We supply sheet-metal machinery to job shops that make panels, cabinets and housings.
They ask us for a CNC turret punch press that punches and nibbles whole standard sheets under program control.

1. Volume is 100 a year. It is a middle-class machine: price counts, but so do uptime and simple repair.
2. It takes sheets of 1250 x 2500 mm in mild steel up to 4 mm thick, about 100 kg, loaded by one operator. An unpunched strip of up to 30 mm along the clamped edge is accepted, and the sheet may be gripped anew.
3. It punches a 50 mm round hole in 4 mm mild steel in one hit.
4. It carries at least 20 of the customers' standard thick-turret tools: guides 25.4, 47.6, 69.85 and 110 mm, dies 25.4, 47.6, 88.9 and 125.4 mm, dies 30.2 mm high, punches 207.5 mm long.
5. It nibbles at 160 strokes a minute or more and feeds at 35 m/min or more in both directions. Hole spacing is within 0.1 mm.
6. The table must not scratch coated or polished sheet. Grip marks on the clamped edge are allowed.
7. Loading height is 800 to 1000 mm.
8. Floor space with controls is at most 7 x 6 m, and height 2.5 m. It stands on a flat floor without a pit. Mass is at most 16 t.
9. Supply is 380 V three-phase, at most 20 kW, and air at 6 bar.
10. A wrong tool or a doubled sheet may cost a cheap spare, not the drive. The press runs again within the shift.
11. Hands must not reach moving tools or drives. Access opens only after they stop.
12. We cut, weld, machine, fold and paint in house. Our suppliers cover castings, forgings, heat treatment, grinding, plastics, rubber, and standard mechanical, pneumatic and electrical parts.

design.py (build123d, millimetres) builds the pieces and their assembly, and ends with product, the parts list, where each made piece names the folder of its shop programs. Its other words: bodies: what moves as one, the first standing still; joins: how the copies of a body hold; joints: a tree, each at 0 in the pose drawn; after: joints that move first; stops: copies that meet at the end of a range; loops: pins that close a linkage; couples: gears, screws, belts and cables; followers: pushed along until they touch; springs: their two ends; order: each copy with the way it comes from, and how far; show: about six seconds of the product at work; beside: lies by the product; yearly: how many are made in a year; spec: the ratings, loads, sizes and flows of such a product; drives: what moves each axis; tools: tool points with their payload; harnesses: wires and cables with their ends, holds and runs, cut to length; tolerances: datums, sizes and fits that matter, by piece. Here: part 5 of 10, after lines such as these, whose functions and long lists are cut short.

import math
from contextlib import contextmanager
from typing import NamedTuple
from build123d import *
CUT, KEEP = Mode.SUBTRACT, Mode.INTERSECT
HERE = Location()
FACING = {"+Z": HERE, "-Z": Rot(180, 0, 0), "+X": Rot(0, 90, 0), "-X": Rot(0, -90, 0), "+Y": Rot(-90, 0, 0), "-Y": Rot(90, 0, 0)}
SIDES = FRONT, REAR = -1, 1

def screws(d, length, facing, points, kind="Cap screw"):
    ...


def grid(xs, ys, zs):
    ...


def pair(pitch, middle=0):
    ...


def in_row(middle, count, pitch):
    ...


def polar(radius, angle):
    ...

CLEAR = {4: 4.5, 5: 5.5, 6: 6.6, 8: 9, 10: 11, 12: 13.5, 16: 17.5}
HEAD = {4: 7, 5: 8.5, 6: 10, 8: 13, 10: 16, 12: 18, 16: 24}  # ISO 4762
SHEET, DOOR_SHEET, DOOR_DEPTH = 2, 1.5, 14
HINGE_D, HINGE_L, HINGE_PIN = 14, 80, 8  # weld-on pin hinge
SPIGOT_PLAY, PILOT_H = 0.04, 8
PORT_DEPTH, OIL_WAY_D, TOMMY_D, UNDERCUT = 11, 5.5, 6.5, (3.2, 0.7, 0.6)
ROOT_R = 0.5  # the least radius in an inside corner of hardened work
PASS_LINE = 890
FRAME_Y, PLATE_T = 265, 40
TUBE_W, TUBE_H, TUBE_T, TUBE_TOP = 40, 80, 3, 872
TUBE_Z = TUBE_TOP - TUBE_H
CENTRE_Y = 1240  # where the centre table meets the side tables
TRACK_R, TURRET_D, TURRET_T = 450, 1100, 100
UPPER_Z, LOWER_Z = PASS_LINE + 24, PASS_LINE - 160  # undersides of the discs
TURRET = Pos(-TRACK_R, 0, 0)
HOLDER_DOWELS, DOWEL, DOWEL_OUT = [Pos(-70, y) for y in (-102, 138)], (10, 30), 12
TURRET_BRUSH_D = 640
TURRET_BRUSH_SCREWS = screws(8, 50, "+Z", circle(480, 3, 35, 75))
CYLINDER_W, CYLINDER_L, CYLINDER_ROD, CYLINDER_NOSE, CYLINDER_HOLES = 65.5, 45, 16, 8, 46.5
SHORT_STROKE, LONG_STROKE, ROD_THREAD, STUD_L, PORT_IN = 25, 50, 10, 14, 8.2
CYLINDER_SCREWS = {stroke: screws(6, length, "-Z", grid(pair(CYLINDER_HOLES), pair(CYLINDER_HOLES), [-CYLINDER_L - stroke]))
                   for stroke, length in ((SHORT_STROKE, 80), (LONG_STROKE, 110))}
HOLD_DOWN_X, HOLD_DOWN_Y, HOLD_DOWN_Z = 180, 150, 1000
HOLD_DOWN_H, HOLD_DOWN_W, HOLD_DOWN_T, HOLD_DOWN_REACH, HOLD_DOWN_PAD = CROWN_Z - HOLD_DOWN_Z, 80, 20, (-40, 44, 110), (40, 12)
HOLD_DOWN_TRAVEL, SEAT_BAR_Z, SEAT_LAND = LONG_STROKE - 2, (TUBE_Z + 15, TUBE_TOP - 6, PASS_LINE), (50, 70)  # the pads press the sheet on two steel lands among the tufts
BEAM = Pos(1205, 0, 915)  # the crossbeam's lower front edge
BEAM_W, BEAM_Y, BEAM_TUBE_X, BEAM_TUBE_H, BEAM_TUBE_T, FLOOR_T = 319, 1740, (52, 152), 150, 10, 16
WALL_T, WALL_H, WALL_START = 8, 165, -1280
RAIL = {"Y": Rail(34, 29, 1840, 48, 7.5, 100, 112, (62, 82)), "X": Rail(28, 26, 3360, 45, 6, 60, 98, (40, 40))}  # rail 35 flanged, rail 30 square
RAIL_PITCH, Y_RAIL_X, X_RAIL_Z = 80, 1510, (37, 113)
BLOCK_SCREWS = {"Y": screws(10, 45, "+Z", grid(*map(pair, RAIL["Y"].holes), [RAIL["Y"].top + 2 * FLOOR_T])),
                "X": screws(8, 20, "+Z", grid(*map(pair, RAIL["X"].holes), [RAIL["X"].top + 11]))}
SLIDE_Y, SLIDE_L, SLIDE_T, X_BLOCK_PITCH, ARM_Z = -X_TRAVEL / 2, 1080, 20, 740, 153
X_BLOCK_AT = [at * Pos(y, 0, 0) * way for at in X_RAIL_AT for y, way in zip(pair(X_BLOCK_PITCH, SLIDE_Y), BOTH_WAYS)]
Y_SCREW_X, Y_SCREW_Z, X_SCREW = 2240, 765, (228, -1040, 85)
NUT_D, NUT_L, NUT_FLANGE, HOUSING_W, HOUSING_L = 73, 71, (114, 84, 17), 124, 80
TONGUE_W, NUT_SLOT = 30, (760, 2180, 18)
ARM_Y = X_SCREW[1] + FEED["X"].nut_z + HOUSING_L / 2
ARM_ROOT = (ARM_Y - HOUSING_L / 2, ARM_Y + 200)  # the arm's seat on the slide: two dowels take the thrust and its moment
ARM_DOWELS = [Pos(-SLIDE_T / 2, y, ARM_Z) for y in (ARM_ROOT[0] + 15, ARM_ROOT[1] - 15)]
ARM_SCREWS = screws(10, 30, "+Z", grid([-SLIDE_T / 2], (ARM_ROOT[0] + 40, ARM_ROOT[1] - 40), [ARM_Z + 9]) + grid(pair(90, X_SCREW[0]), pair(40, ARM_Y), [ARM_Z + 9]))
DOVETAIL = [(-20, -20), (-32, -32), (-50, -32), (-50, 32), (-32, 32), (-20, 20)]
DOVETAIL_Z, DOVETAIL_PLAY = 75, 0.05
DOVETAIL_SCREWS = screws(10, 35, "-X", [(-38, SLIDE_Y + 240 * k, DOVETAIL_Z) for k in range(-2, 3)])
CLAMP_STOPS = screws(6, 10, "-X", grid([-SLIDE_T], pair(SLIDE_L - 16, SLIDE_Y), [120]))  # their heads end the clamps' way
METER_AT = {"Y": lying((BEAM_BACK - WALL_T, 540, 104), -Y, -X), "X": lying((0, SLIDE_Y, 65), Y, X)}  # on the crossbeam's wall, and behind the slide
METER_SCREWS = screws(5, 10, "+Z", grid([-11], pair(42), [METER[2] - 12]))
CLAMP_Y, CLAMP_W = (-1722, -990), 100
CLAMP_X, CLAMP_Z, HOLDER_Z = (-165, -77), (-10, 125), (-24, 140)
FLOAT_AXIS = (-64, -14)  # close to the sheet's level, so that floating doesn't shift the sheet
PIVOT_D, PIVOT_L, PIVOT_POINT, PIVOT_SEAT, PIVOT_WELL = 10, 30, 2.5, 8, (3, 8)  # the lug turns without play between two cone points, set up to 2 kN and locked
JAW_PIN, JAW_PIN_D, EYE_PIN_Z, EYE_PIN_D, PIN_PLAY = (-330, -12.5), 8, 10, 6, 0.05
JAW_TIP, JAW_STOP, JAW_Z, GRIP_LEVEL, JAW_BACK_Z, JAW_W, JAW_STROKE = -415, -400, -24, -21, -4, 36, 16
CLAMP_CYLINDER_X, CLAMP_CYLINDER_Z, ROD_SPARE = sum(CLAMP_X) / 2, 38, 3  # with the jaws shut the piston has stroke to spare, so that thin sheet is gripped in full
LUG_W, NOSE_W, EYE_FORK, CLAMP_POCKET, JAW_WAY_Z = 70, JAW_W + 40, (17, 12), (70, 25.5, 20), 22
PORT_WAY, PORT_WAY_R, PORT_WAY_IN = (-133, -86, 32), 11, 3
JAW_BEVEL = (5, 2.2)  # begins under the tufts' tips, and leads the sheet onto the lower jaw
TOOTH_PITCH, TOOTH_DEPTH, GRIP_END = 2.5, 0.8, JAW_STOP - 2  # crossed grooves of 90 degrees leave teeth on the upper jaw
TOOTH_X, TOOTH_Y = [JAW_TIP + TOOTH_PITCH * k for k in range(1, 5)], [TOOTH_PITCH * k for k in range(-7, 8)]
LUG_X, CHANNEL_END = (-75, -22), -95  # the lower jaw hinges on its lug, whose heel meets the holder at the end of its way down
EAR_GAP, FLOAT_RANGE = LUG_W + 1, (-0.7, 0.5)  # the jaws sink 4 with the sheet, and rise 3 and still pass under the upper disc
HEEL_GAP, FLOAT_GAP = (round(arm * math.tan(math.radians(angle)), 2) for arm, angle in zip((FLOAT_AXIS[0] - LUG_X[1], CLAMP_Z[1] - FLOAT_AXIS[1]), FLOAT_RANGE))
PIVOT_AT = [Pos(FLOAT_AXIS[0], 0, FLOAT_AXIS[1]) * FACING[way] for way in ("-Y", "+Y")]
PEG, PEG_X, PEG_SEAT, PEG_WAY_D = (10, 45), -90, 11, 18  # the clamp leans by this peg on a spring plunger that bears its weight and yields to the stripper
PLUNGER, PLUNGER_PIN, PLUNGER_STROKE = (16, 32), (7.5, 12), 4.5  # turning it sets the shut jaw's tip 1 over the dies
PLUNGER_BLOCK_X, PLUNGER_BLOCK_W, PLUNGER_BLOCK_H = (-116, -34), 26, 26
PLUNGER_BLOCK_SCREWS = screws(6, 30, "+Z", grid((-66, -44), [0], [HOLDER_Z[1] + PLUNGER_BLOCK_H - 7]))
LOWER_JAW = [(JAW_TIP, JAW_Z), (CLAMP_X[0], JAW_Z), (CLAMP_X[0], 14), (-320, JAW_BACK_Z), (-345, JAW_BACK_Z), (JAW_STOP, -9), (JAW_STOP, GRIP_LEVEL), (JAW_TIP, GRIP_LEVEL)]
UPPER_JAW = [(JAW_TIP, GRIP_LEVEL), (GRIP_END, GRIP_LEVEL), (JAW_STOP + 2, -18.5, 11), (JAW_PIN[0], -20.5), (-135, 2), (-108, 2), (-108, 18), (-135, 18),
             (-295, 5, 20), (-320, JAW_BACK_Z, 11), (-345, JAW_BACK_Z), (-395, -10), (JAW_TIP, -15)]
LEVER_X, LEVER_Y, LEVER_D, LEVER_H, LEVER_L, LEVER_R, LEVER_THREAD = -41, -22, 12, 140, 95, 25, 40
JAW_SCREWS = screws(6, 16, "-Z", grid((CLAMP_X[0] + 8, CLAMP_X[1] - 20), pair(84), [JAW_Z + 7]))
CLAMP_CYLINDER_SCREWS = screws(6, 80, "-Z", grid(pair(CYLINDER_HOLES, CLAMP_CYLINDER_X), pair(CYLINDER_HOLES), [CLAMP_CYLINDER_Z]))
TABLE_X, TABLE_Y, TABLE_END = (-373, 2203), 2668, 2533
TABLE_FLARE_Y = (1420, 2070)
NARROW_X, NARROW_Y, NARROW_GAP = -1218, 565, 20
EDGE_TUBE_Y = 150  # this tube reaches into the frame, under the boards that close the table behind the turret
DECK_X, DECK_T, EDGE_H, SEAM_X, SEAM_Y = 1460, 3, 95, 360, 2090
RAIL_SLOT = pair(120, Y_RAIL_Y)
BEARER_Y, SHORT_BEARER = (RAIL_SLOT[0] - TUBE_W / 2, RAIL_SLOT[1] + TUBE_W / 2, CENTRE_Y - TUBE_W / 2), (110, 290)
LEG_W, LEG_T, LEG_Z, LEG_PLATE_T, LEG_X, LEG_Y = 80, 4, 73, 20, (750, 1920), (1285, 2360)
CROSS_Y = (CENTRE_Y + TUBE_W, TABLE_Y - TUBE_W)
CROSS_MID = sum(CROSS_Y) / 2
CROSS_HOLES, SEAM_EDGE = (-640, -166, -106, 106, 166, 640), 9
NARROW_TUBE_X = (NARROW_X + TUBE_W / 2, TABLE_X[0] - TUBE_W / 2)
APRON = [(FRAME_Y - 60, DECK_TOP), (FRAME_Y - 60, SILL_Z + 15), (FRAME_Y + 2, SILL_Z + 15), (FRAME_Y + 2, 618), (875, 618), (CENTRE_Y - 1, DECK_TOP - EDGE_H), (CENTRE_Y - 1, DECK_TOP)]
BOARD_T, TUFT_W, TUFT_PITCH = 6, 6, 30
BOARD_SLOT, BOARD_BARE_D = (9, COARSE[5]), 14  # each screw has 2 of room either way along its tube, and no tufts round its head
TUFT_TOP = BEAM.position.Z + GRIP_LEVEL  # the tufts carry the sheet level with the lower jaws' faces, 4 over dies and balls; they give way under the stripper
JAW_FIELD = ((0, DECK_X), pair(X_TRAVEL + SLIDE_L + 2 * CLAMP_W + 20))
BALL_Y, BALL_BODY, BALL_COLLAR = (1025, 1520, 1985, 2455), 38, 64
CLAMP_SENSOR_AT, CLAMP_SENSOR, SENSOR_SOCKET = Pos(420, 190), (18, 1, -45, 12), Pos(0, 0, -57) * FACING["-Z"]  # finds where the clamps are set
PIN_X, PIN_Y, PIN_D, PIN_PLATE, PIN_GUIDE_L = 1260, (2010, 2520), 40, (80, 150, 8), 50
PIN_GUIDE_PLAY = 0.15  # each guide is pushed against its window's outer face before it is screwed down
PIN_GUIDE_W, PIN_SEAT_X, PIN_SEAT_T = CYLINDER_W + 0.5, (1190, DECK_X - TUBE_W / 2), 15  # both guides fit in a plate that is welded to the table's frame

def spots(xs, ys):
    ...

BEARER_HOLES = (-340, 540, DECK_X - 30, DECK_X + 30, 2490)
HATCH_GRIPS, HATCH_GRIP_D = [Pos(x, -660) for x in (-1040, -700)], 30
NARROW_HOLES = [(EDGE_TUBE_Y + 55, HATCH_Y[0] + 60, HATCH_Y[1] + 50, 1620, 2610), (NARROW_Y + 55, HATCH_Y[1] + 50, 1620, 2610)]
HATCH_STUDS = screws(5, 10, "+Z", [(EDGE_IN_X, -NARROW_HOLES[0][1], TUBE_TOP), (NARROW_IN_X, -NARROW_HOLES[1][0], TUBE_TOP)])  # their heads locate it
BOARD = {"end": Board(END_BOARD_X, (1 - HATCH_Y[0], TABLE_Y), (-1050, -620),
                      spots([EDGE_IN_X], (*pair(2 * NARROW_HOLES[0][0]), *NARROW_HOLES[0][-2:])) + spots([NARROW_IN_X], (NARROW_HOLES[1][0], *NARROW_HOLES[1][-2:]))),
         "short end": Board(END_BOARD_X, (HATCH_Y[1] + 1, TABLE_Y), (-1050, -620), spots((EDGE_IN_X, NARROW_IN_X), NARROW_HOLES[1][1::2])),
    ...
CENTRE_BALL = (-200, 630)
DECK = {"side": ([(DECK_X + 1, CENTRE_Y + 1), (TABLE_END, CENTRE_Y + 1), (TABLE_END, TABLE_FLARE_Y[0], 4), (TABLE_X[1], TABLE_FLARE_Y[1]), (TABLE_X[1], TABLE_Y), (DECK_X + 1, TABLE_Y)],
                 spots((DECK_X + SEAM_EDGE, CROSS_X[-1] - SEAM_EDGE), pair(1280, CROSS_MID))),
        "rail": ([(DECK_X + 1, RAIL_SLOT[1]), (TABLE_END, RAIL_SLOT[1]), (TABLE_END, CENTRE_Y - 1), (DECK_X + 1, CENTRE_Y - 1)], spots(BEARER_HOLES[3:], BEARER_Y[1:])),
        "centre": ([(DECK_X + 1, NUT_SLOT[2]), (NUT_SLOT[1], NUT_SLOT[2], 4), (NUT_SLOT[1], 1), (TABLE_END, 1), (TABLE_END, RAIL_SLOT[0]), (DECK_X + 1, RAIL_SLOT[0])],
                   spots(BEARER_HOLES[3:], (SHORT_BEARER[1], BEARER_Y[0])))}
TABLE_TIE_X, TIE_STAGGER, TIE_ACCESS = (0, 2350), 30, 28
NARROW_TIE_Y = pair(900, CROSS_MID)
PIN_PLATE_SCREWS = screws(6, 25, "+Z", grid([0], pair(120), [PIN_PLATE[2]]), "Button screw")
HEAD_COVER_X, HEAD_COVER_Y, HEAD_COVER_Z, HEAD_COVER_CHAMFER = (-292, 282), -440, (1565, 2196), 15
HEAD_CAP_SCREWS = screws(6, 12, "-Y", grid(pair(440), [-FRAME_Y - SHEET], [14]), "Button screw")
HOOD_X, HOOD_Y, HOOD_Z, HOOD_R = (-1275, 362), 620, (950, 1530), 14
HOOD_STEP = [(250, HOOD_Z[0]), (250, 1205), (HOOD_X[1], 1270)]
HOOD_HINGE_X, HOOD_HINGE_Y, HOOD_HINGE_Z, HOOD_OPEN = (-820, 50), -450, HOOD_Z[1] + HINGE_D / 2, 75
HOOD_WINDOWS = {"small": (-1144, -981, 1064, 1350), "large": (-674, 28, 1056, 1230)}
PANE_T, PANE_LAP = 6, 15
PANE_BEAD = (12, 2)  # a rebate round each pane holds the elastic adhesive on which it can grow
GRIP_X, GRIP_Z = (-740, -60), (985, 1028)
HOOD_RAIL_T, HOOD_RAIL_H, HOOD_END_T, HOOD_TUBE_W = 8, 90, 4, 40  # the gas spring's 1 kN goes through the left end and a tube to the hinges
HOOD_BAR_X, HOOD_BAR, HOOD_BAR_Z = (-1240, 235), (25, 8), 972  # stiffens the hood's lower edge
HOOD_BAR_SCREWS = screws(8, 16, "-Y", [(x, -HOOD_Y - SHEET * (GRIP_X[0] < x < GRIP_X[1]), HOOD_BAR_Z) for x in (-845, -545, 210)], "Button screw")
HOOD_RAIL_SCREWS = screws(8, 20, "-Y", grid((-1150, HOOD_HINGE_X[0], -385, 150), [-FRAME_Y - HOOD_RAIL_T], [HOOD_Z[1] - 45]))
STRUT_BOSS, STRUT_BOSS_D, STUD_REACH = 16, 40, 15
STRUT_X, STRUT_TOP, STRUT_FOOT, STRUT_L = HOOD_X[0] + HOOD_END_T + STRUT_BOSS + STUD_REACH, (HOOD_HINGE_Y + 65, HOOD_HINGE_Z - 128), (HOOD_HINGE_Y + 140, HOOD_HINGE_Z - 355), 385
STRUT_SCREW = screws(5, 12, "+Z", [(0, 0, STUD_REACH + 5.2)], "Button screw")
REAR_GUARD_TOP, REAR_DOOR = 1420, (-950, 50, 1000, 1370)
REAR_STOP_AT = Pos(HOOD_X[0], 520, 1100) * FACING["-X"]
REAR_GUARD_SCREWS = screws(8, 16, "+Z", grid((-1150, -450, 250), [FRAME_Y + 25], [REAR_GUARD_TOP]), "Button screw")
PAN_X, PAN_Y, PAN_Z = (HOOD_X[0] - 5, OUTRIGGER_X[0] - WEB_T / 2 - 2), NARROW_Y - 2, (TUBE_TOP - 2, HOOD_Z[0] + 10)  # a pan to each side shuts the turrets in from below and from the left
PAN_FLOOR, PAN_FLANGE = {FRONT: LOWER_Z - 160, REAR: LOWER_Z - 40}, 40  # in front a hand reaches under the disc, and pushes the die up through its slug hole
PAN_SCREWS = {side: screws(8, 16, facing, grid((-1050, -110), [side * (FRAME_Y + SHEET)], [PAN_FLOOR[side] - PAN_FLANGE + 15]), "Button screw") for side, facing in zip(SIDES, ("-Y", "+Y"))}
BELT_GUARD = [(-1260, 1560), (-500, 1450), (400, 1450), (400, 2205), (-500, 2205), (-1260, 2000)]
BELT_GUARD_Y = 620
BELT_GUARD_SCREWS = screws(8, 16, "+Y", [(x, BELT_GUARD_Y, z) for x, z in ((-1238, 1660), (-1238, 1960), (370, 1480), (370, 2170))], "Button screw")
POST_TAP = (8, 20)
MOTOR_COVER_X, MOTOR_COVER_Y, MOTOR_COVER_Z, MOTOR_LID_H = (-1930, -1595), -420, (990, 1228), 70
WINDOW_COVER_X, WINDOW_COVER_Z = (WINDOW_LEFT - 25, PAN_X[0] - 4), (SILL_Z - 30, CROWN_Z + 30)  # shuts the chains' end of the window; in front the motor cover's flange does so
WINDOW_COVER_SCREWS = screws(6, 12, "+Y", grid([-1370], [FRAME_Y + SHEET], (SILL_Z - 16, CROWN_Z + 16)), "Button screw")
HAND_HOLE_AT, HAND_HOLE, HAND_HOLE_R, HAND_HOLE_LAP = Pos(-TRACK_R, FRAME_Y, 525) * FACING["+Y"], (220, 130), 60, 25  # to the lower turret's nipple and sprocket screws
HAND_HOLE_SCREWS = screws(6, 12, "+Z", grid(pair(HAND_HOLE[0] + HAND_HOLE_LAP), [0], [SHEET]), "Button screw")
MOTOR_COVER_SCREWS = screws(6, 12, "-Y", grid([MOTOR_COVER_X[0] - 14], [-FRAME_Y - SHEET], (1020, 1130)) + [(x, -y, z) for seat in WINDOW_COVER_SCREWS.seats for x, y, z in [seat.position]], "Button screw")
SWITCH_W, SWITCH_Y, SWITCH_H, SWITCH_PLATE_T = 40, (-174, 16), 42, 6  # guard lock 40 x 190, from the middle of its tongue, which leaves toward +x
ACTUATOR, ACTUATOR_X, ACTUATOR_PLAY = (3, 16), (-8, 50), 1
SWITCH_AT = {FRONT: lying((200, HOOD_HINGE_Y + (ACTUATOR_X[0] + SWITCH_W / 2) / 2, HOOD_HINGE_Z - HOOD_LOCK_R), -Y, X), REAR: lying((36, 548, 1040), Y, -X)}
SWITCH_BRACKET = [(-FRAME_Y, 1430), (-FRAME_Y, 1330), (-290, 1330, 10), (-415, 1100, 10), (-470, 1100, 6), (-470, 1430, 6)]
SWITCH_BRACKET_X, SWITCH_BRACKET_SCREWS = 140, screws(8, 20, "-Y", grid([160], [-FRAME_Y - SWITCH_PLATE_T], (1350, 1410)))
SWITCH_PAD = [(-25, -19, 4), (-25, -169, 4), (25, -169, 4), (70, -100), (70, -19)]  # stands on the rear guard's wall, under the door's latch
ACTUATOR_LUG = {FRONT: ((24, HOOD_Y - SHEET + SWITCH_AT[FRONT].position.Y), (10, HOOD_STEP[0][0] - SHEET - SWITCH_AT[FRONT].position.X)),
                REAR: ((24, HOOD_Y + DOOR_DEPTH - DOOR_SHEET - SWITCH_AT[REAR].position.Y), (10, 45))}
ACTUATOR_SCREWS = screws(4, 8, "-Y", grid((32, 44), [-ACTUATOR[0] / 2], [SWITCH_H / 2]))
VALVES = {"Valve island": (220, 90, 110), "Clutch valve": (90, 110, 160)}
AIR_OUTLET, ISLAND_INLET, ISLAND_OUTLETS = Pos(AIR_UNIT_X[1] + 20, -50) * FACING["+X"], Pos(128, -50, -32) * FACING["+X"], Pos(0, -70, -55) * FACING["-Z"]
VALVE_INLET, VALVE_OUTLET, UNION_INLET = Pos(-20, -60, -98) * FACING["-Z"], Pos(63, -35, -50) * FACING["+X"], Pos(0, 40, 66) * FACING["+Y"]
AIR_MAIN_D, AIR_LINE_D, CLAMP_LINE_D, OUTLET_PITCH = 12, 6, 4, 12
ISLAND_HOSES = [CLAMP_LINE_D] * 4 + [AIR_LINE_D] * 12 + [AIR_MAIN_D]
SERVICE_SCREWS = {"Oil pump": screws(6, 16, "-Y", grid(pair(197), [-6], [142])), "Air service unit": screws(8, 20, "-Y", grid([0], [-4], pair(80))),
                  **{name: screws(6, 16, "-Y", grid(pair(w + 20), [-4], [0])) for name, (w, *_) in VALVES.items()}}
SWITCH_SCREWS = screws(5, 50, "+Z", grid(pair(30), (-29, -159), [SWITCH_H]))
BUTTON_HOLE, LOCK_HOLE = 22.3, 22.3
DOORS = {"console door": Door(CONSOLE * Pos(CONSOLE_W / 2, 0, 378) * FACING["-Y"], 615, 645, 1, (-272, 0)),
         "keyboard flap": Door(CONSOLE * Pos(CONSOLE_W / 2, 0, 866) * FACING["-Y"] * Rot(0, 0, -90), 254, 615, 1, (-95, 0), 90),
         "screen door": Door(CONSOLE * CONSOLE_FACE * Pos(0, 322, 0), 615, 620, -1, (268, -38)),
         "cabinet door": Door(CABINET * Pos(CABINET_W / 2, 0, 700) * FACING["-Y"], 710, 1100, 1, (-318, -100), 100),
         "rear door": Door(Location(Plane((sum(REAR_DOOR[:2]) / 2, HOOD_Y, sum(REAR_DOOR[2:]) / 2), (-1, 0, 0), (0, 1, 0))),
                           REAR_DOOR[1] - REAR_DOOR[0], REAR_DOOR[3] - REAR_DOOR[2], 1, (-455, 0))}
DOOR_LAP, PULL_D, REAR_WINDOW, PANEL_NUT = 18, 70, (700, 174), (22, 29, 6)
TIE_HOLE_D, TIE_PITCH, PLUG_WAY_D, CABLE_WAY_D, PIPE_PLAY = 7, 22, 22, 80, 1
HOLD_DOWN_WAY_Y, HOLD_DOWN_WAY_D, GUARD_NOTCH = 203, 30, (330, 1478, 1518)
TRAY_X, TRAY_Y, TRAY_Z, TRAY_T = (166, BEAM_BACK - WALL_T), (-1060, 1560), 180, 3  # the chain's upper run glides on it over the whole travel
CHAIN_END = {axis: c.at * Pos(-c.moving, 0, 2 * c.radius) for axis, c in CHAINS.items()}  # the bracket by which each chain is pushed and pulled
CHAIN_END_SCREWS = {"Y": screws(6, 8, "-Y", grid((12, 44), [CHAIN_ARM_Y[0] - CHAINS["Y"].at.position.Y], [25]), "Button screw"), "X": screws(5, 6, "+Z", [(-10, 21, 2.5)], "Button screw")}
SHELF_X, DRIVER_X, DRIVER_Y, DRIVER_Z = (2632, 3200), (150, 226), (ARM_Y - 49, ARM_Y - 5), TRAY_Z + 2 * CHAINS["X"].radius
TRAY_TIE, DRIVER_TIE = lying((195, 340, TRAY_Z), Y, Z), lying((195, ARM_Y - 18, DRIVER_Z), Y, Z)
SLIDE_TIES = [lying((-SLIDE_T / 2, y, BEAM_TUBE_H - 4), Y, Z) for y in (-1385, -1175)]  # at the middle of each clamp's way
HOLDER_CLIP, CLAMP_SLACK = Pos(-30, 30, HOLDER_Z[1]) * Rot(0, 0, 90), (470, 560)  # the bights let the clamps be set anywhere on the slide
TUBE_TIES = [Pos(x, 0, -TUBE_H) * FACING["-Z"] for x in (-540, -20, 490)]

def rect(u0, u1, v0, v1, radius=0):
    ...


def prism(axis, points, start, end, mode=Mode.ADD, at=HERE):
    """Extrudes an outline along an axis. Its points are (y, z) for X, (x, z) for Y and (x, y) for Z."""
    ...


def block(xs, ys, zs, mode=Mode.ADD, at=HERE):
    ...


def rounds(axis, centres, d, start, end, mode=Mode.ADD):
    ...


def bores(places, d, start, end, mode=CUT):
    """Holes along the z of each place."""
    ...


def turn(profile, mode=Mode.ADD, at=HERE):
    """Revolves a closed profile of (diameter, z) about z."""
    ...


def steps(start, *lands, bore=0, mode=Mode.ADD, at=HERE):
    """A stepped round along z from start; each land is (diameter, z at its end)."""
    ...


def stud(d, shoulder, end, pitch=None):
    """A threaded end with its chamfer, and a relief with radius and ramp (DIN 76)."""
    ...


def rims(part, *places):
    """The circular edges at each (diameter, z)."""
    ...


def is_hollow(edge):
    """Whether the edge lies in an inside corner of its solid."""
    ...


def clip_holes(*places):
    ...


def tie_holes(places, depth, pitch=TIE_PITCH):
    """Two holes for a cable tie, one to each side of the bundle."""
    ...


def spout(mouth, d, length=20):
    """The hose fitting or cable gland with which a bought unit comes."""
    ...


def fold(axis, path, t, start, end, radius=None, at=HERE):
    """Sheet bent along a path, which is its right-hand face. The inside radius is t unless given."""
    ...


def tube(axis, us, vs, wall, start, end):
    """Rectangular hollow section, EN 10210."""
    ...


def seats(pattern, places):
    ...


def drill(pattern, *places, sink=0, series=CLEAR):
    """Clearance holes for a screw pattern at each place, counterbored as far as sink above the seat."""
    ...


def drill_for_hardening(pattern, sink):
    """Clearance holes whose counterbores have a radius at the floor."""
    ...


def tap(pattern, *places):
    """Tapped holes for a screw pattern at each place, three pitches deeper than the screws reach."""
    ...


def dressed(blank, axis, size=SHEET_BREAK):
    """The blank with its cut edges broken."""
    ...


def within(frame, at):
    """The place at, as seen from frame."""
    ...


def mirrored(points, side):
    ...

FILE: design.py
def make_chain_driver():
    post, tip = DRIVER_X
    with BuildPart() as part:
        fold("Y", [(tip, DRIVER_Z), (post, DRIVER_Z), (post, ARM_Z + SLIDE_T)], TRAY_T, *DRIVER_Y)
        tie_holes([DRIVER_TIE], TRAY_T)
        tap(CHAIN_END_SCREWS["X"], within(BEAM, CHAIN_END["X"]))
    return part.part


def make_slide():
    with BuildPart() as part:
        block((-SLIDE_T, 0), pair(SLIDE_L, SLIDE_Y), (4, BEAM_TUBE_H - 4))
        block((-SLIDE_T, 0), ARM_ROOT, (4, ARM_Z))
        drill(BLOCK_SCREWS["X"], *X_BLOCK_AT, sink=9)  # square block 30 table
        tap(ARM_SCREWS)
        bores(ARM_DOWELS, DOWEL[0], -DOWEL[1] / 2 - 1, 0)
        tap(DOVETAIL_SCREWS)
        tap(CLAMP_STOPS)
        tap(METER_SCREWS, METER_AT["X"])
        rounds("X", [(at.position.Y, at.position.Z - 8) for at in SLIDE_TIES], TIE_HOLE_D, -SLIDE_T, 0, CUT)
    return part.part


def make_nut_arm():
    (near, far), (inner, outer), back, end = pair(HOUSING_L + 10, ARM_Y), pair(HOUSING_W, X_SCREW[0]), -SLIDE_T - 1, ARM_ROOT[1] + 5
    with BuildPart() as part:
        prism("Z", [(back, near), (outer, near), (outer, far), (inner, far, 20), (10, end), (back, end)], ARM_Z, ARM_Z + SLIDE_T)
        drill(ARM_SCREWS, sink=11)
        bores(ARM_DOWELS, DOWEL[0], 0, SLIDE_T)
    return part.part


def make_dovetail_bar():
    with BuildPart() as part:
        prism("Y", DOVETAIL, *pair(SLIDE_L, SLIDE_Y), at=Pos(0, 0, DOVETAIL_Z))
        drill(DOVETAIL_SCREWS, sink=12)
    return part.part


# ---------------------------------------------------------------- clamps
def make_clamp_holder():
    (low, top), face, back = HOLDER_Z, CLAMP_X[1] + FLOAT_GAP, -SLIDE_T - 1
    with BuildPart() as part:
        block((face, back), pair(CLAMP_W), HOLDER_Z)  # the clamp's float ends on this face
        block((face, back), pair(EAR_GAP), (low, JAW_BACK_Z + HEEL_GAP), CUT)  # leaves two ears for the pivots that the clamp floats on
        rounds("Y", [FLOAT_AXIS], PIVOT_D, *pair(CLAMP_W), CUT)
        tap(PLUNGER_BLOCK_SCREWS)
        prism("Y", [(x - DOVETAIL_PLAY * (x == DOVETAIL[2][0]), z + math.copysign(DOVETAIL_PLAY, z)) for x, z in DOVETAIL], *pair(CLAMP_W), CUT, Pos(0, 0, DOVETAIL_Z))
        bores([Pos(LEVER_X, LEVER_Y)], LEVER_D, DOVETAIL_Z, top)
        clip_holes(HOLDER_CLIP)
    return part.part


def make_clamp_lever():
    with BuildPart() as part:
        with BuildLine(Plane.YZ):
            FilletPolyline((0, 0), (0, LEVER_H), (LEVER_L, LEVER_H), radius=LEVER_R)
        with BuildSketch():
            Circle(LEVER_D / 2)
        sweep()
        chamfer(part.faces().filter_by(GeomType.PLANE).edges(), 1)
    return part.part


def make_pivot_screw():
    with BuildPart() as part:
        turn([(0, -PIVOT_L), (PIVOT_POINT, -PIVOT_L), (PIVOT_D, (PIVOT_D - PIVOT_POINT) / 2 - PIVOT_L), (PIVOT_D, 0), (0, 0)])
        prism("Z", hexagon(PIVOT_D / 2), -4, 0, CUT)
    return part.part


def make_plunger_block():
    low, top = HOLDER_Z[1], HOLDER_Z[1] + PLUNGER_BLOCK_H
    with BuildPart() as part:
        block(PLUNGER_BLOCK_X, pair(PLUNGER_BLOCK_W), (low, top))
        rounds("Z", [(PEG_X, 0)], PEG_WAY_D, low, top, CUT)
        rounds("X", [(0, (low + top) / 2)], PLUNGER[0], PLUNGER_BLOCK_X[0], PEG_X, CUT)
        drill(PLUNGER_BLOCK_SCREWS, sink=7)
    return part.part


def make_plunger_body():
    (d, length), (pin_d, pin_l) = PLUNGER, PLUNGER_PIN
    with BuildPart() as part:  # its spring, and the shoulder against which that holds the pin, aren't drawn
        steps(0, (d, length))
        bores([HERE], pin_d + 0.1, 0, pin_l)
        prism("Z", hexagon(d / 2), length - 6, length, CUT)
    return part.part


def make_clamp_body():
    (nose, back), (low, top), (pocket, radius, corner_d), roof = CLAMP_X, CLAMP_Z, CLAMP_POCKET, CLAMP_CYLINDER_Z + CYLINDER_L + SHORT_STROKE
    with BuildPart() as part:
        block(CLAMP_X, pair(CLAMP_W), CLAMP_Z)
        chamfer(part.edges().filter_by(Axis.Y).group_by(Axis.Z)[0].sort_by(Axis.X)[0], 2 * ROOT_R)
        prism("Z", rect(*pair(pocket, CLAMP_CYLINDER_X), *pair(pocket), radius), low, roof, CUT)
        rounds("Z", spots(pair(pocket - corner_d, CLAMP_CYLINDER_X), pair(pocket - corner_d)), corner_d, low, roof, CUT)  # drilled for the cylinder's corners
        block((nose, CLAMP_CYLINDER_X), pair(JAW_W + 2), (low, JAW_WAY_Z), CUT)
        prism("Y", rect(*PORT_WAY, HOLDER_Z[1], PORT_WAY_R), pocket / 2 - PORT_WAY_IN, CLAMP_W, CUT)  # the hoses lie within the clamp's width
        tap(JAW_SCREWS)
        tap(CLAMP_CYLINDER_SCREWS)
        rounds("Z", [(PEG_X, 0)], PEG[0], top - PEG_SEAT, top, CUT)
    return part.part


def make_lower_jaw():
    plan = [(JAW_TIP, NOSE_W / 2), (CLAMP_X[0], NOSE_W / 2, 11), (CLAMP_X[0], CLAMP_W / 2), (CLAMP_X[1] - 11, CLAMP_W / 2), (CLAMP_X[1] - 11, LUG_W / 2, 11), (LUG_X[1], LUG_W / 2)]
    with BuildPart() as part:
        prism("Z", plan + mirrored(plan, -1)[::-1], JAW_Z, CLAMP_Z[0])
        block((JAW_TIP, JAW_STOP), pair(CLAMP_W), (GRIP_LEVEL, 0), CUT)
        prism("Y", LOWER_JAW, *pair(NOSE_W))
        block(LUG_X, pair(LUG_W), (JAW_Z, JAW_BACK_Z))
        prism("Z", rect(JAW_TIP, CHANNEL_END, *pair(JAW_W + 0.2), 11), GRIP_LEVEL, JAW_WAY_Z, CUT)
        fillet(part.edges().filter_by(Plane.XY).filter_by(is_hollow), ROOT_R)
        prism("Y", [(0, 0), (JAW_BEVEL[0], 0), (0, -JAW_BEVEL[1])], *pair(CLAMP_W), CUT, Pos(JAW_TIP, 0, GRIP_LEVEL))
        rounds("Y", [JAW_PIN], JAW_PIN_D, *pair(CLAMP_W), CUT)
        for at in PIVOT_AT:  # seats of 90 degrees, each with a well for grease
            turn([(0, LUG_W / 2), (PIVOT_SEAT, LUG_W / 2), (0, (LUG_W - PIVOT_SEAT) / 2)], CUT, at)
        bores(PIVOT_AT, PIVOT_WELL[0], LUG_W / 2 - PIVOT_WELL[1], LUG_W / 2)
        drill_for_hardening(JAW_SCREWS, sink=7)
    return part.part


def make_upper_jaw():
    vee = lambda u: [(u - TOOTH_DEPTH, GRIP_LEVEL), (u + TOOTH_DEPTH, GRIP_LEVEL), (u, GRIP_LEVEL + TOOTH_DEPTH)]
    with BuildPart() as part:
        prism("Y", UPPER_JAW, *pair(JAW_W))
        for x in TOOTH_X:
            prism("Y", vee(x), *pair(JAW_W), CUT)
        for y in TOOTH_Y:
            prism("X", vee(y), JAW_TIP, JAW_STOP, CUT)
        prism("Z", rect(CLAMP_CYLINDER_X - EYE_FORK[1], CLAMP_X[1], *pair(EYE_FORK[0]), 6.5), JAW_Z, JAW_WAY_Z, CUT)
        rounds("Y", [JAW_PIN], JAW_PIN_D + PIN_PLAY, *pair(JAW_W), CUT)
        prism("Y", rect(CLAMP_CYLINDER_X - EYE_PIN_D, CLAMP_X[1], *pair(EYE_PIN_D + 0.1, EYE_PIN_Z), 3), *pair(JAW_W), CUT)
    return part.part


def make_rod_eye():
    """Its nose lands on the lower jaw when the clamp is open."""
    reach, length = (CLAMP_CYLINDER_Z - CYLINDER_NOSE - ROD_SPARE - z for z in (EYE_PIN_Z, GRIP_LEVEL + JAW_STROKE))
    with BuildPart() as part:
        steps(0, (CYLINDER_ROD, length))
        chamfer(rims(part, (CYLINDER_ROD, length)), 1)
        stud(ROD_THREAD, 0, -STUD_L)
        rounds("Y", [(0, reach)], EYE_PIN_D, *pair(JAW_W), CUT)
    return part.part


# ---------------------------------------------------------------- tables
def table_screws(points, z):
    return screws(5, 12, "+Z", [(x, y, z) for x, y in points], "Button screw")


def tie_screws(facing, xs, ys):
    return screws(10, 30, facing, grid(xs, ys, [TUBE_Z + TUBE_H / 2]))


def make_table_tube(start, end, tapped=(), ties=(), stagger=TIE_STAGGER, hoses=()):
    """An 80 x 40 tube along x with its top at z = 0: M5 holes on top; in each side, tie holes with a hole for the tool opposite."""
    with BuildPart() as part:
        tube("X", pair(TUBE_W), (-TUBE_H, 0), TUBE_T, start, end)
        if tapped:
            tap(table_screws(tapped, 0))
        if hoses:
            tie_holes(hoses, TUBE_T)
        for side in SIDES:
            centres = [(x + side * stagger, -TUBE_H / 2) for x in ties]
            rounds("Y", centres, CLEAR[10], 0, side * TUBE_W, CUT)
            rounds("Y", centres, TIE_ACCESS, 0, -side * TUBE_W, CUT)
    return part.part


def make_long_bearer():
    return make_table_tube(TABLE_X[0], TABLE_END, spots(BEARER_HOLES, [0]), TABLE_TIE_X)


def make_short_bearer():
    return make_table_tube(SHORT_BEARER[0], TABLE_END, spots(BEARER_HOLES[1:], [0]))


def make_inner_tube():
    return make_table_tube(TABLE_X[0], TABLE_END, ties=TABLE_TIE_X, stagger=-TIE_STAGGER)


def make_cross_tube():
    return make_table_tube(*pair(CROSS_Y[1] - CROSS_Y[0]), spots(CROSS_HOLES, pair(2 * SEAM_EDGE)), [y - CROSS_MID for y in NARROW_TIE_Y], hoses=TUBE_TIES)


def make_narrow_tube():
    return make_table_tube(NARROW_Y, TABLE_Y, spots(NARROW_HOLES[1], pair(2 * SEAM_EDGE)), NARROW_TIE_Y, -TIE_STAGGER)


def make_edge_tube():
    return make_table_tube(EDGE_TUBE_Y, TABLE_Y, spots(NARROW_HOLES[0], pair(2 * SEAM_EDGE)))


def make_leg():
    with BuildPart() as part:
        tube("Z", pair(LEG_W), pair(LEG_W), LEG_T, LEG_Z + LEG_PLATE_T, TUBE_Z)
    return part.part


def make_leg_plate():
    with BuildPart() as part:
        prism("Z", rect(*pair(LEG_W), *pair(LEG_W), 6), LEG_Z, LEG_Z + LEG_PLATE_T)
        bores([HERE], 20, LEG_Z, LEG_Z + LEG_PLATE_T)  # M20
    return part.part


def make_levelling_foot():
    with BuildPart() as part:
        turn([(0, 0), (96, 0, 3), (96, 18, 6), (34, 30), (30, 44), (20, 44), (20, 130), (0, 130)])
    return part.part


def edging_blank(which):
    path = {"front": [(TABLE_X[0], TABLE_Y), (TABLE_X[1] + SHEET, TABLE_Y)],
            "end": [(TABLE_X[1], TABLE_Y), (TABLE_X[1], TABLE_FLARE_Y[1]), (TABLE_END, TABLE_FLARE_Y[0]), (TABLE_END, CENTRE_Y + 1)],
            "narrow": [(NARROW_X, NARROW_Y), (NARROW_X, TABLE_Y + SHEET), (TABLE_X[0] - NARROW_GAP, TABLE_Y + SHEET)]}[which]
    with BuildPart() as part:
        fold("Z", path, SHEET, *pair(EDGE_H))
    return part.part


def apron_blank():
    with BuildPart() as part:
        prism("X", APRON, *pair(SHEET))
    return part.part


def make_apron():
    return dressed(apron_blank(), Axis.X)


def make_deck(which):
    points, holes = DECK[which]
    with BuildPart() as part:
        prism("Z", points, *pair(DECK_T))
        drill(table_screws(holes, DECK_T / 2))
    return part.part


def ball_spots(which):
    b = BOARD[which]
    return [CENTRE_BALL] * (which == "centre") + spots(b.ball_x, [y for y in BALL_Y if b.y[0] < y < b.y[1]])

def tuft_rows(xs, ys, base, top):
    rows = range(math.ceil((min(ys) + TUFT_W) / TUFT_PITCH), math.floor((max(ys) - TUFT_W) / TUFT_PITCH) + 1)
    add([Solid.make_box(xs[1] - xs[0] - 2 * TUFT_W, TUFT_W, top - base, Plane((xs[0] + TUFT_W, k * TUFT_PITCH - TUFT_W / 2, base))) for k in rows])


def make_brush_board(which, side):
    b, top = BOARD[which], TUFT_TOP - TUBE_TOP
    ys = [side * y for y in b.y]
    pattern, balls = table_screws(mirrored(b.screws, side), BOARD_T), [Pos(x, y) for x, y in mirrored(ball_spots(which), side)]
    with BuildPart() as part:
        block(b.x, ys, (0, BOARD_T))
        tuft_rows(b.x, ys, BOARD_T, top)
        block(*JAW_FIELD, (PASS_LINE - TUBE_TOP, top), CUT)
        bores([TURRET], TURRET_D + 12, 0, top)
        if which == "centre":
            block((NUT_SLOT[0], DECK_X), pair(2 * NUT_SLOT[2]), (0, top), CUT)
            block(pair(HOLD_DOWN_PAD[0] + 4, HOLD_DOWN_X), pair(SEAT_LAND[1], side * HOLD_DOWN_Y), (0, top), CUT)
            block((Y_RAIL_X - RAIL["Y"].length / 2 - 10, DECK_X), [side * y for y in RAIL_SLOT], (0, top), CUT)
        for y in CLAMP_Y:
            block((JAW_TIP - TUFT_W, 0), pair(CLAMP_W + TUFT_W, y), (BOARD_T + 8, top), CUT, Pos(BEAM.position.X, 0))
        if which == "hatch":
            bores(HATCH_GRIPS, HATCH_GRIP_D, 0, top)
            bores(HATCH_STUDS.seats, HEAD[HATCH_STUDS.d] + 0.5, -TUBE_TOP, 0)
        if which == "centre" and side == REAR:
            steps(0, (CLAMP_SENSOR[0], BOARD_T), (2 * CLAMP_SENSOR[0], top), mode=CUT, at=CLAMP_SENSOR_AT)
        for y in PIN_Y:
            if side == FRONT and b.y[0] - PIN_PLATE[1] < y < b.y[1]:
                block(pair(PIN_PLATE[0] + 2, PIN_X), pair(PIN_PLATE[1] + 2, -y), (BOARD_T, top), CUT)
            if side == FRONT and b.y[0] < y < b.y[1]:
                block(pair(CYLINDER_W + 2.5, PIN_X), pair(CYLINDER_W + 2.5, -y), (0, top), CUT)
                drill(PIN_PLATE_SCREWS, Pos(PIN_X, -y, BOARD_T))
        if balls:
            bores(balls, BALL_COLLAR + 16, BOARD_T, top)
            bores(balls, BALL_BODY, 0, top)
        slot_x, slot_y = BOARD_SLOT if which == "centre" else BOARD_SLOT[::-1]
        for seat in pattern.seats:
            prism("Z", rect(*pair(slot_x), *pair(slot_y), BOARD_SLOT[1] / 2), -BOARD_T, 0, CUT, seat)
            bores([seat], BOARD_BARE_D, 0, top)
    return part.part


def make_turret_brush():
    base, top = (z - LOWER_Z - TURRET_T for z in (TUBE_TOP + BOARD_T, TUFT_TOP))
    with BuildPart() as part:
        block(pair(TURRET_BRUSH_D + 20), pair(TURRET_BRUSH_D + 20), (0, base))
        tuft_rows(pair(TURRET_BRUSH_D + 20), pair(TURRET_BRUSH_D), base, top)
        bores([HERE], TURRET_BRUSH_D, 0, top, KEEP)
        drill(TURRET_BRUSH_SCREWS, sink=top)
    return part.part


def make_ball_transfer():
    top = PASS_LINE - TUBE_TOP - BOARD_T
    with BuildPart() as part:
        turn([(0, -18), (BALL_BODY + 0.02, -18), (BALL_BODY + 0.02, 0), (BALL_COLLAR, 0), (BALL_COLLAR, 4), (30, top - 4), (0, top - 4)])
        with Locations((0, 0, top - 12.5)):
            Sphere(12.5)
    return part.part


def make_clamp_sensor():
    d, _, tail, face = CLAMP_SENSOR
    with BuildPart() as part:
        steps(SENSOR_SOCKET.position.Z, (12, tail), (d, face))
        prism("Z", hexagon(24), -4, 0)  # lock nut
    return part.part


def make_pin_plate():
    w, length, t = PIN_PLATE
    with BuildPart() as part:
        prism("Z", rect(*pair(w), *pair(length), 6), 0, t)
        block(pair(PIN_GUIDE_W), pair(PIN_GUIDE_W - PIN_GUIDE_PLAY), (-PIN_GUIDE_L, 0))
        bores([HERE], PIN_D, -PIN_GUIDE_L, t)
        drill(PIN_PLATE_SCREWS)
        tap(CYLINDER_SCREWS[SHORT_STROKE], Pos(0, 0, -PIN_GUIDE_L))
    return part.part


def pin_windows():
    return [rect(*pair(PIN_GUIDE_W + 20, PIN_X), *pair(PIN_GUIDE_W, -y), 10) for y in PIN_Y]


def pin_seat_blank():
    right, ball_x = PIN_SEAT_X[1], BOARD["outer"].ball_x[-1]
    with BuildPart() as part:
        block(PIN_SEAT_X, (-PIN_Y[1] - 90, 90 - PIN_Y[0]), (-PIN_SEAT_T, 0))
        prism("Z", rect(ball_x - BALL_BODY, right + BALL_BODY, *pair(2 * BALL_BODY, -BALL_Y[-1]), 20), -PIN_SEAT_T, 0, CUT)  # clears a ball transfer
        bores(seats(PIN_PLATE_SCREWS, [Pos(PIN_X, -y, -PIN_PLATE[2]) for y in PIN_Y]), PIN_PLATE_SCREWS.d, -PIN_SEAT_T, 0)
    return part.part


def make_pin_seat():
    with BuildPart() as part:
        add(pin_seat_blank())
        for window in pin_windows():
            prism("Z", window, -PIN_SEAT_T, 0, CUT)
    return part.part


def make_locating_pin():
    d, length = PIN_D - SPIGOT_PLAY, PIN_GUIDE_L + PIN_PLATE[2] - CYLINDER_NOSE
    with BuildPart() as part:
        steps(0, (d, length))
        chamfer(rims(part, (d, 0), (d, length)), 2)
        stud(ROD_THREAD, 0, -STUD_L)
        rounds("Y", [(0, 10)], TOMMY_D, -d, d, CUT)
    return part.part


# ---------------------------------------------------------------- guards
def head_cover_plan():
    (left, right), c = pair(HEAD_COVER_X[1] - HEAD_COVER_X[0]), HEAD_COVER_CHAMFER
    return [(left, -FRAME_Y), (left, HEAD_COVER_Y + c), (left + c, HEAD_COVER_Y), (right - c, HEAD_COVER_Y), (right, HEAD_COVER_Y + c), (right, -FRAME_Y)]


def make_head_cover():
    with BuildPart() as part:
        fold("Z", head_cover_plan(), SHEET, *HEAD_COVER_Z)
    return part.part


def make_head_cover_cap():
    with BuildPart() as part:
        fold("X", [(HEAD_COVER_Y, 0), (-FRAME_Y, 0), (-FRAME_Y, 24)], SHEET, *pair(HEAD_COVER_X[1] - HEAD_COVER_X[0]))
        prism("Z", head_cover_plan(), 0, 24, KEEP)
        drill(HEAD_CAP_SCREWS)
    return part.part


def make_hood():
    with BuildPart() as part:
        fold("X", [(HOOD_HINGE_Y - 1, HOOD_Z[1]), (-HOOD_Y, HOOD_Z[1]), (-HOOD_Y, HOOD_Z[0])], SHEET, *HOOD_X, HOOD_R)
        prism("Y", [HOOD_STEP[0], HOOD_STEP[1], HOOD_STEP[2], (HOOD_X[1], HOOD_Z[0])], -HOOD_Y, 0, CUT)
        for window in HOOD_WINDOWS.values():
            prism("Y", rect(*window, 4), -HOOD_Y, 0, CUT)
        drill(HOOD_BAR_SCREWS)
    return part.part


def make_hood_bar():
    with BuildPart() as part:
        block(HOOD_BAR_X, (SHEET - HOOD_Y, SHEET - HOOD_Y + HOOD_BAR[1]), pair(HOOD_BAR[0], HOOD_BAR_Z))
        tap(HOOD_BAR_SCREWS)
    return part.part


def make_hood_tube():
    edge, top = HOOD_HINGE_Y - 1, HOOD_Z[1] - SHEET
    with BuildPart() as part:
        tube("X", (edge - HOOD_TUBE_W, edge), (top - HOOD_TUBE_W, top), TUBE_T, HOOD_X[0] + HOOD_END_T, HOOD_X[1] - SHEET)
    return part.part


def hood_end_outline():
    return [(-FRAME_Y, HOOD_Z[0]), (-FRAME_Y, HOOD_Z[1] - SHEET), (SHEET - HOOD_Y, HOOD_Z[1] - SHEET, HOOD_R), (SHEET - HOOD_Y, HOOD_Z[0])]


def make_hood_left_end():
    with BuildPart() as part:
        prism("X", hood_end_outline(), HOOD_X[0], HOOD_X[0] + HOOD_END_T)
    return part.part


def make_hood_right_end():
    with BuildPart() as part:
        fold("Y", [*HOOD_STEP, (HOOD_X[1], HOOD_Z[1])], SHEET, -HOOD_Y, -FRAME_Y)
        prism("X", hood_end_outline(), *HOOD_X, KEEP)
    return part.part


def make_hood_grip():
    with BuildPart() as part:
        fold("X", [(-HOOD_Y, GRIP_Z[0] - 25), (-HOOD_Y, GRIP_Z[1]), (-HOOD_Y - 32, GRIP_Z[1]), (-HOOD_Y - 32, GRIP_Z[1] - 20)], SHEET, *GRIP_X)
        drill(HOOD_BAR_SCREWS)
    return part.part


def make_pane(w, h):
    bead_w, bead_t = PANE_BEAD
    with BuildPart() as part:
        for lap, top in ((PANE_LAP, PANE_T - bead_t), (PANE_LAP - bead_w, PANE_T)):
            prism("Z", rect(*pair(w + 2 * lap), *pair(h + 2 * lap), 6), 0, top)
    return part.part


def make_hood_pane(which):
    left, right, low, high = HOOD_WINDOWS[which]
    return make_pane(right - left, high - low)


def make_hood_rail():
    with BuildPart() as part:
        fold("X", [(-FRAME_Y, HOOD_Z[1] - HOOD_RAIL_H), (-FRAME_Y, HOOD_Z[1]), (HOOD_HINGE_Y + 1, HOOD_Z[1])], HOOD_RAIL_T, HOOD_X[0] + HOOD_END_T + 2, HOOD_X[1] - SHEET - 2, 1.5 * HOOD_RAIL_T)
        drill(HOOD_RAIL_SCREWS)
    return part.part


def make_strut_lug():
    y, z = STRUT_TOP
    with BuildPart() as part:
        prism("X", [(y - 18, z - 18, 10), (-FRAME_Y, z - 50), (-FRAME_Y, z + 18), (y - 18, z + 18, 10)], 0, WALL_T)
    return part.part


def make_strut_stud():
    with BuildPart() as part:
        steps(0, (16, STUD_REACH - 5.2), (8, STUD_REACH + 5.2))
        tap(STRUT_SCREW)
    return part.part


def make_strut_boss():
    with BuildPart() as part:
        steps(-STRUT_BOSS, (STRUT_BOSS_D, 0))
        add(make_strut_stud())
    return part.part


def make_gas_spring_half(rod):
    """Tube or rod as they lie along x when fully out; the eyes' holes lie along z."""
    eye = (STRUT_L * rod, 0)
    with BuildPart() as part:
        rounds("Z", [eye], 16, -5, 5)
        if rod:
            steps(178, (8, STRUT_L - 20), (14.4, STRUT_L - 17), (9, STRUT_L - 5), at=FACING["+X"])
        else:
            steps(5, (9, 20), (18, 212), at=FACING["+X"])
            bores([FACING["+X"]], 8.2, 26, 212)
        rounds("Z", [eye], 8.1, -5, 5, CUT)
    return part.part


def make_hinge_half(pin):
    """Drop-shaped in section; the heel, which is welded, points along x."""
    tip = HINGE_D / math.sqrt(2)
    with BuildPart() as part:
        prism("Z", [(tip, 0), *((*polar(tip, angle), HINGE_D / 2) for angle in (90, 180, 270))], 0, HINGE_L / (-2 if pin else 2))
        if pin:
            steps(0, (HINGE_PIN, 26))
        else:
            bores([HERE], HINGE_PIN + 0.1, 0, 30)
    return part.part


def rear_guard_path():
    return [*HOOD_STEP, (HOOD_X[1], REAR_GUARD_TOP), (HOOD_X[0], REAR_GUARD_TOP), (HOOD_X[0], HOOD_Z[0])]


def make_rear_guard():
    with BuildPart() as part:
        fold("Y", rear_guard_path(), SHEET, FRAME_Y, HOOD_Y - SHEET)
        drill(REAR_GUARD_SCREWS)
        bores([REAR_STOP_AT], BUTTON_HOLE, -SHEET, 0)  # 22 hole
    return part.part


def door_opening(door, frame=HERE):
    prism("Z", rect(*pair(door.w - 2 * DOOR_LAP), *pair(door.h - 2 * DOOR_LAP), 4), -10, 1, CUT, within(frame, door.at))


def rear_guard_wall_blank():
    with BuildPart() as part:
        prism("Y", rear_guard_path(), HOOD_Y - SHEET, HOOD_Y)
        door_opening(DOORS["rear door"])
    return part.part


def make_rear_guard_wall():
    return dressed(rear_guard_wall_blank(), Axis.Y)


def make_switch_pad():
    with BuildPart() as part:
        prism("Z", SWITCH_PAD, -SWITCH_PLATE_T, 0)
        tap(SWITCH_SCREWS)
    return part.part


def make_switch_bracket():
    face = SWITCH_AT[FRONT].position.X
    with BuildPart() as part:
        fold("Z", [(face, -HOOD_Y), (face, -FRAME_Y), (SWITCH_BRACKET_X, -FRAME_Y)], SWITCH_PLATE_T, *HOOD_Z, 1.5 * SWITCH_PLATE_T)
        prism("X", SWITCH_BRACKET, SWITCH_BRACKET_X, face, KEEP)
        drill(SWITCH_BRACKET_SCREWS)
        tap(SWITCH_SCREWS, SWITCH_AT[FRONT])
    return part.part


def make_actuator_lug(side):
    along, across = ACTUATOR_LUG[side]
    with BuildPart() as part:
        block(along, (ACTUATOR[0] / 2, ACTUATOR[0] / 2 + SWITCH_PLATE_T), across)
        tap(ACTUATOR_SCREWS)
    return part.part


def make_rear_guard_bar():
    with BuildPart() as part:
        block((HOOD_X[0] + 30, HOOD_X[1] - 30), (FRAME_Y, FRAME_Y + 100), (REAR_GUARD_TOP - SHEET - 12, REAR_GUARD_TOP - SHEET))
        tap(REAR_GUARD_SCREWS)
    return part.part


def make_turret_pan(side):
    (left, right), (wall, end), floor, flange, relief = PAN_X, PAN_Z, PAN_FLOOR[side], PAN_FLOOR[side] - PAN_FLANGE, 2 * SHEET
    section = [(side * y, z) for y, z in ((FRAME_Y + SHEET, flange), (FRAME_Y + SHEET, floor), (PAN_Y, floor), (PAN_Y, wall))]
    with BuildPart() as part:
        fold("X", section[::side], SHEET, left + relief, right)
        fold("Y", [(left, end), (left, floor), (right, floor)], SHEET, side * (FRAME_Y + relief), side * (PAN_Y - relief))
        prism("Y", rect(*pair(TUBE_W + 8, NARROW_TUBE_X[0]), TUBE_Z - 4, end, 4), side * (PAN_Y - relief), side * PAN_Y, CUT)
        drill(PAN_SCREWS[side])
    return part.part


def make_belt_guard():
    (x, low), high = BELT_GUARD[0], BELT_GUARD[-1][1]
    with BuildPart() as part:
        fold("Y", [(x, (low + high) / 2 - 0.25), *BELT_GUARD, (x, (low + high) / 2 + 0.25)], SHEET, FRAME_Y, BELT_GUARD_Y - SHEET)
        prism("X", rect(0, *GUARD_NOTCH, 10), 0, BELT_GUARD[2][0], CUT)  # for the clutch hose
    return part.part


def belt_guard_face_blank():
    with BuildPart() as part:
        prism("Y", [(*p, 2 * SHEET) for p in BELT_GUARD], BELT_GUARD_Y - SHEET, BELT_GUARD_Y)
        drill(BELT_GUARD_SCREWS)
    return part.part


def make_belt_guard_face():
    return dressed(belt_guard_face_blank(), Axis.Y)


def make_post(d, length, screwed=None):
    """A post with an M8 hole in its free end; it is welded on, or screwed in by a stud with a tommy bar."""
    with BuildPart() as part:
        steps(0, (d, length))
        chamfer(rims(part, (d, length)), 1)
        if screwed:
            stud(screwed.d, 0, -screwed.length)
            rounds("Y", [(0, length - 40)], TOMMY_D, -d, d, CUT)
        bores([HERE], POST_TAP[0], length - POST_TAP[1], length)
    return part.part


def make_motor_cover():
    (left, right), back = MOTOR_COVER_X, -FRAME_Y - SHEET
    with BuildPart() as part:
        fold("Z", [(left - 26, back), (left, back), (left, MOTOR_COVER_Y), (right, MOTOR_COVER_Y), (right, back), (right + 26, back)], SHEET, *MOTOR_COVER_Z)
        block((right + 26, WINDOW_COVER_X[0]), (back, -FRAME_Y), MOTOR_COVER_Z)
        block(WINDOW_COVER_X, (back, -FRAME_Y), WINDOW_COVER_Z)
        drill(MOTOR_COVER_SCREWS)
    return part.part


def make_motor_cover_lid():
    with BuildPart() as part:
        fold("X", [(-FRAME_Y, 0), (MOTOR_COVER_Y - 2 * SHEET, 0), (MOTOR_COVER_Y - 2 * SHEET, -MOTOR_LID_H)], SHEET, *MOTOR_COVER_X)
    return part.part


def make_window_cover():
    with BuildPart() as part:
        prism("Y", rect(*WINDOW_COVER_X, *WINDOW_COVER_Z, 6), FRAME_Y, FRAME_Y + SHEET)
        drill(WINDOW_COVER_SCREWS)
    return part.part


def make_hand_hole_cover():
    w, h = (side + 2 * HAND_HOLE_LAP for side in HAND_HOLE)
    with BuildPart() as part:
        prism("Z", rect(*pair(w), *pair(h), HAND_HOLE_LAP), 0, SHEET)
        drill(HAND_HOLE_SCREWS)
    return part.part


def make_door_switch():
    # The latch inside its head, which a spring shoots through the tongue and a solenoid draws back, isn't drawn
    t, w = (side + 2 * ACTUATOR_PLAY for side in ACTUATOR)
    with BuildPart() as part:
        prism("Z", rect(*pair(SWITCH_W), *SWITCH_Y, 2), 0, SWITCH_H)
        block((ACTUATOR_X[0] - 2, SWITCH_W), pair(t), pair(w, SWITCH_H / 2), CUT)
        drill(SWITCH_SCREWS)
    return part.part


def make_switch_actuator():
    t, w = ACTUATOR
    with BuildPart() as part:
        block(ACTUATOR_X, pair(t), pair(w, SWITCH_H / 2))
        block(pair(w / 2), pair(t), pair(w / 2, SWITCH_H / 2), CUT)
        drill(ACTUATOR_SCREWS)
    return part.part


def make_valve_block(name):
    w, depth, h = VALVES[name]
    with BuildPart() as part:
        block(pair(w + 40), (-4, 0), pair(40))
        prism("Y", rect(*pair(w), *pair(h), 8), -depth, 0)
        drill(SERVICE_SCREWS[name])
        for mouth in [ISLAND_INLET] if name == "Valve island" else [VALVE_INLET, VALVE_OUTLET]:
            spout(mouth, AIR_MAIN_D)
        if name == "Valve island":
            for at, d in zip(in_row(ISLAND_OUTLETS, len(ISLAND_HOSES), OUTLET_PITCH), ISLAND_HOSES):
                bores([at], d + 0.2, -12, 0)
            for k in range(-4, 5):  # seams between the valves
                block(pair(1, 2 * OUTLET_PITCH * k), (-depth, 2 - depth), pair(h), CUT)
    return part.part
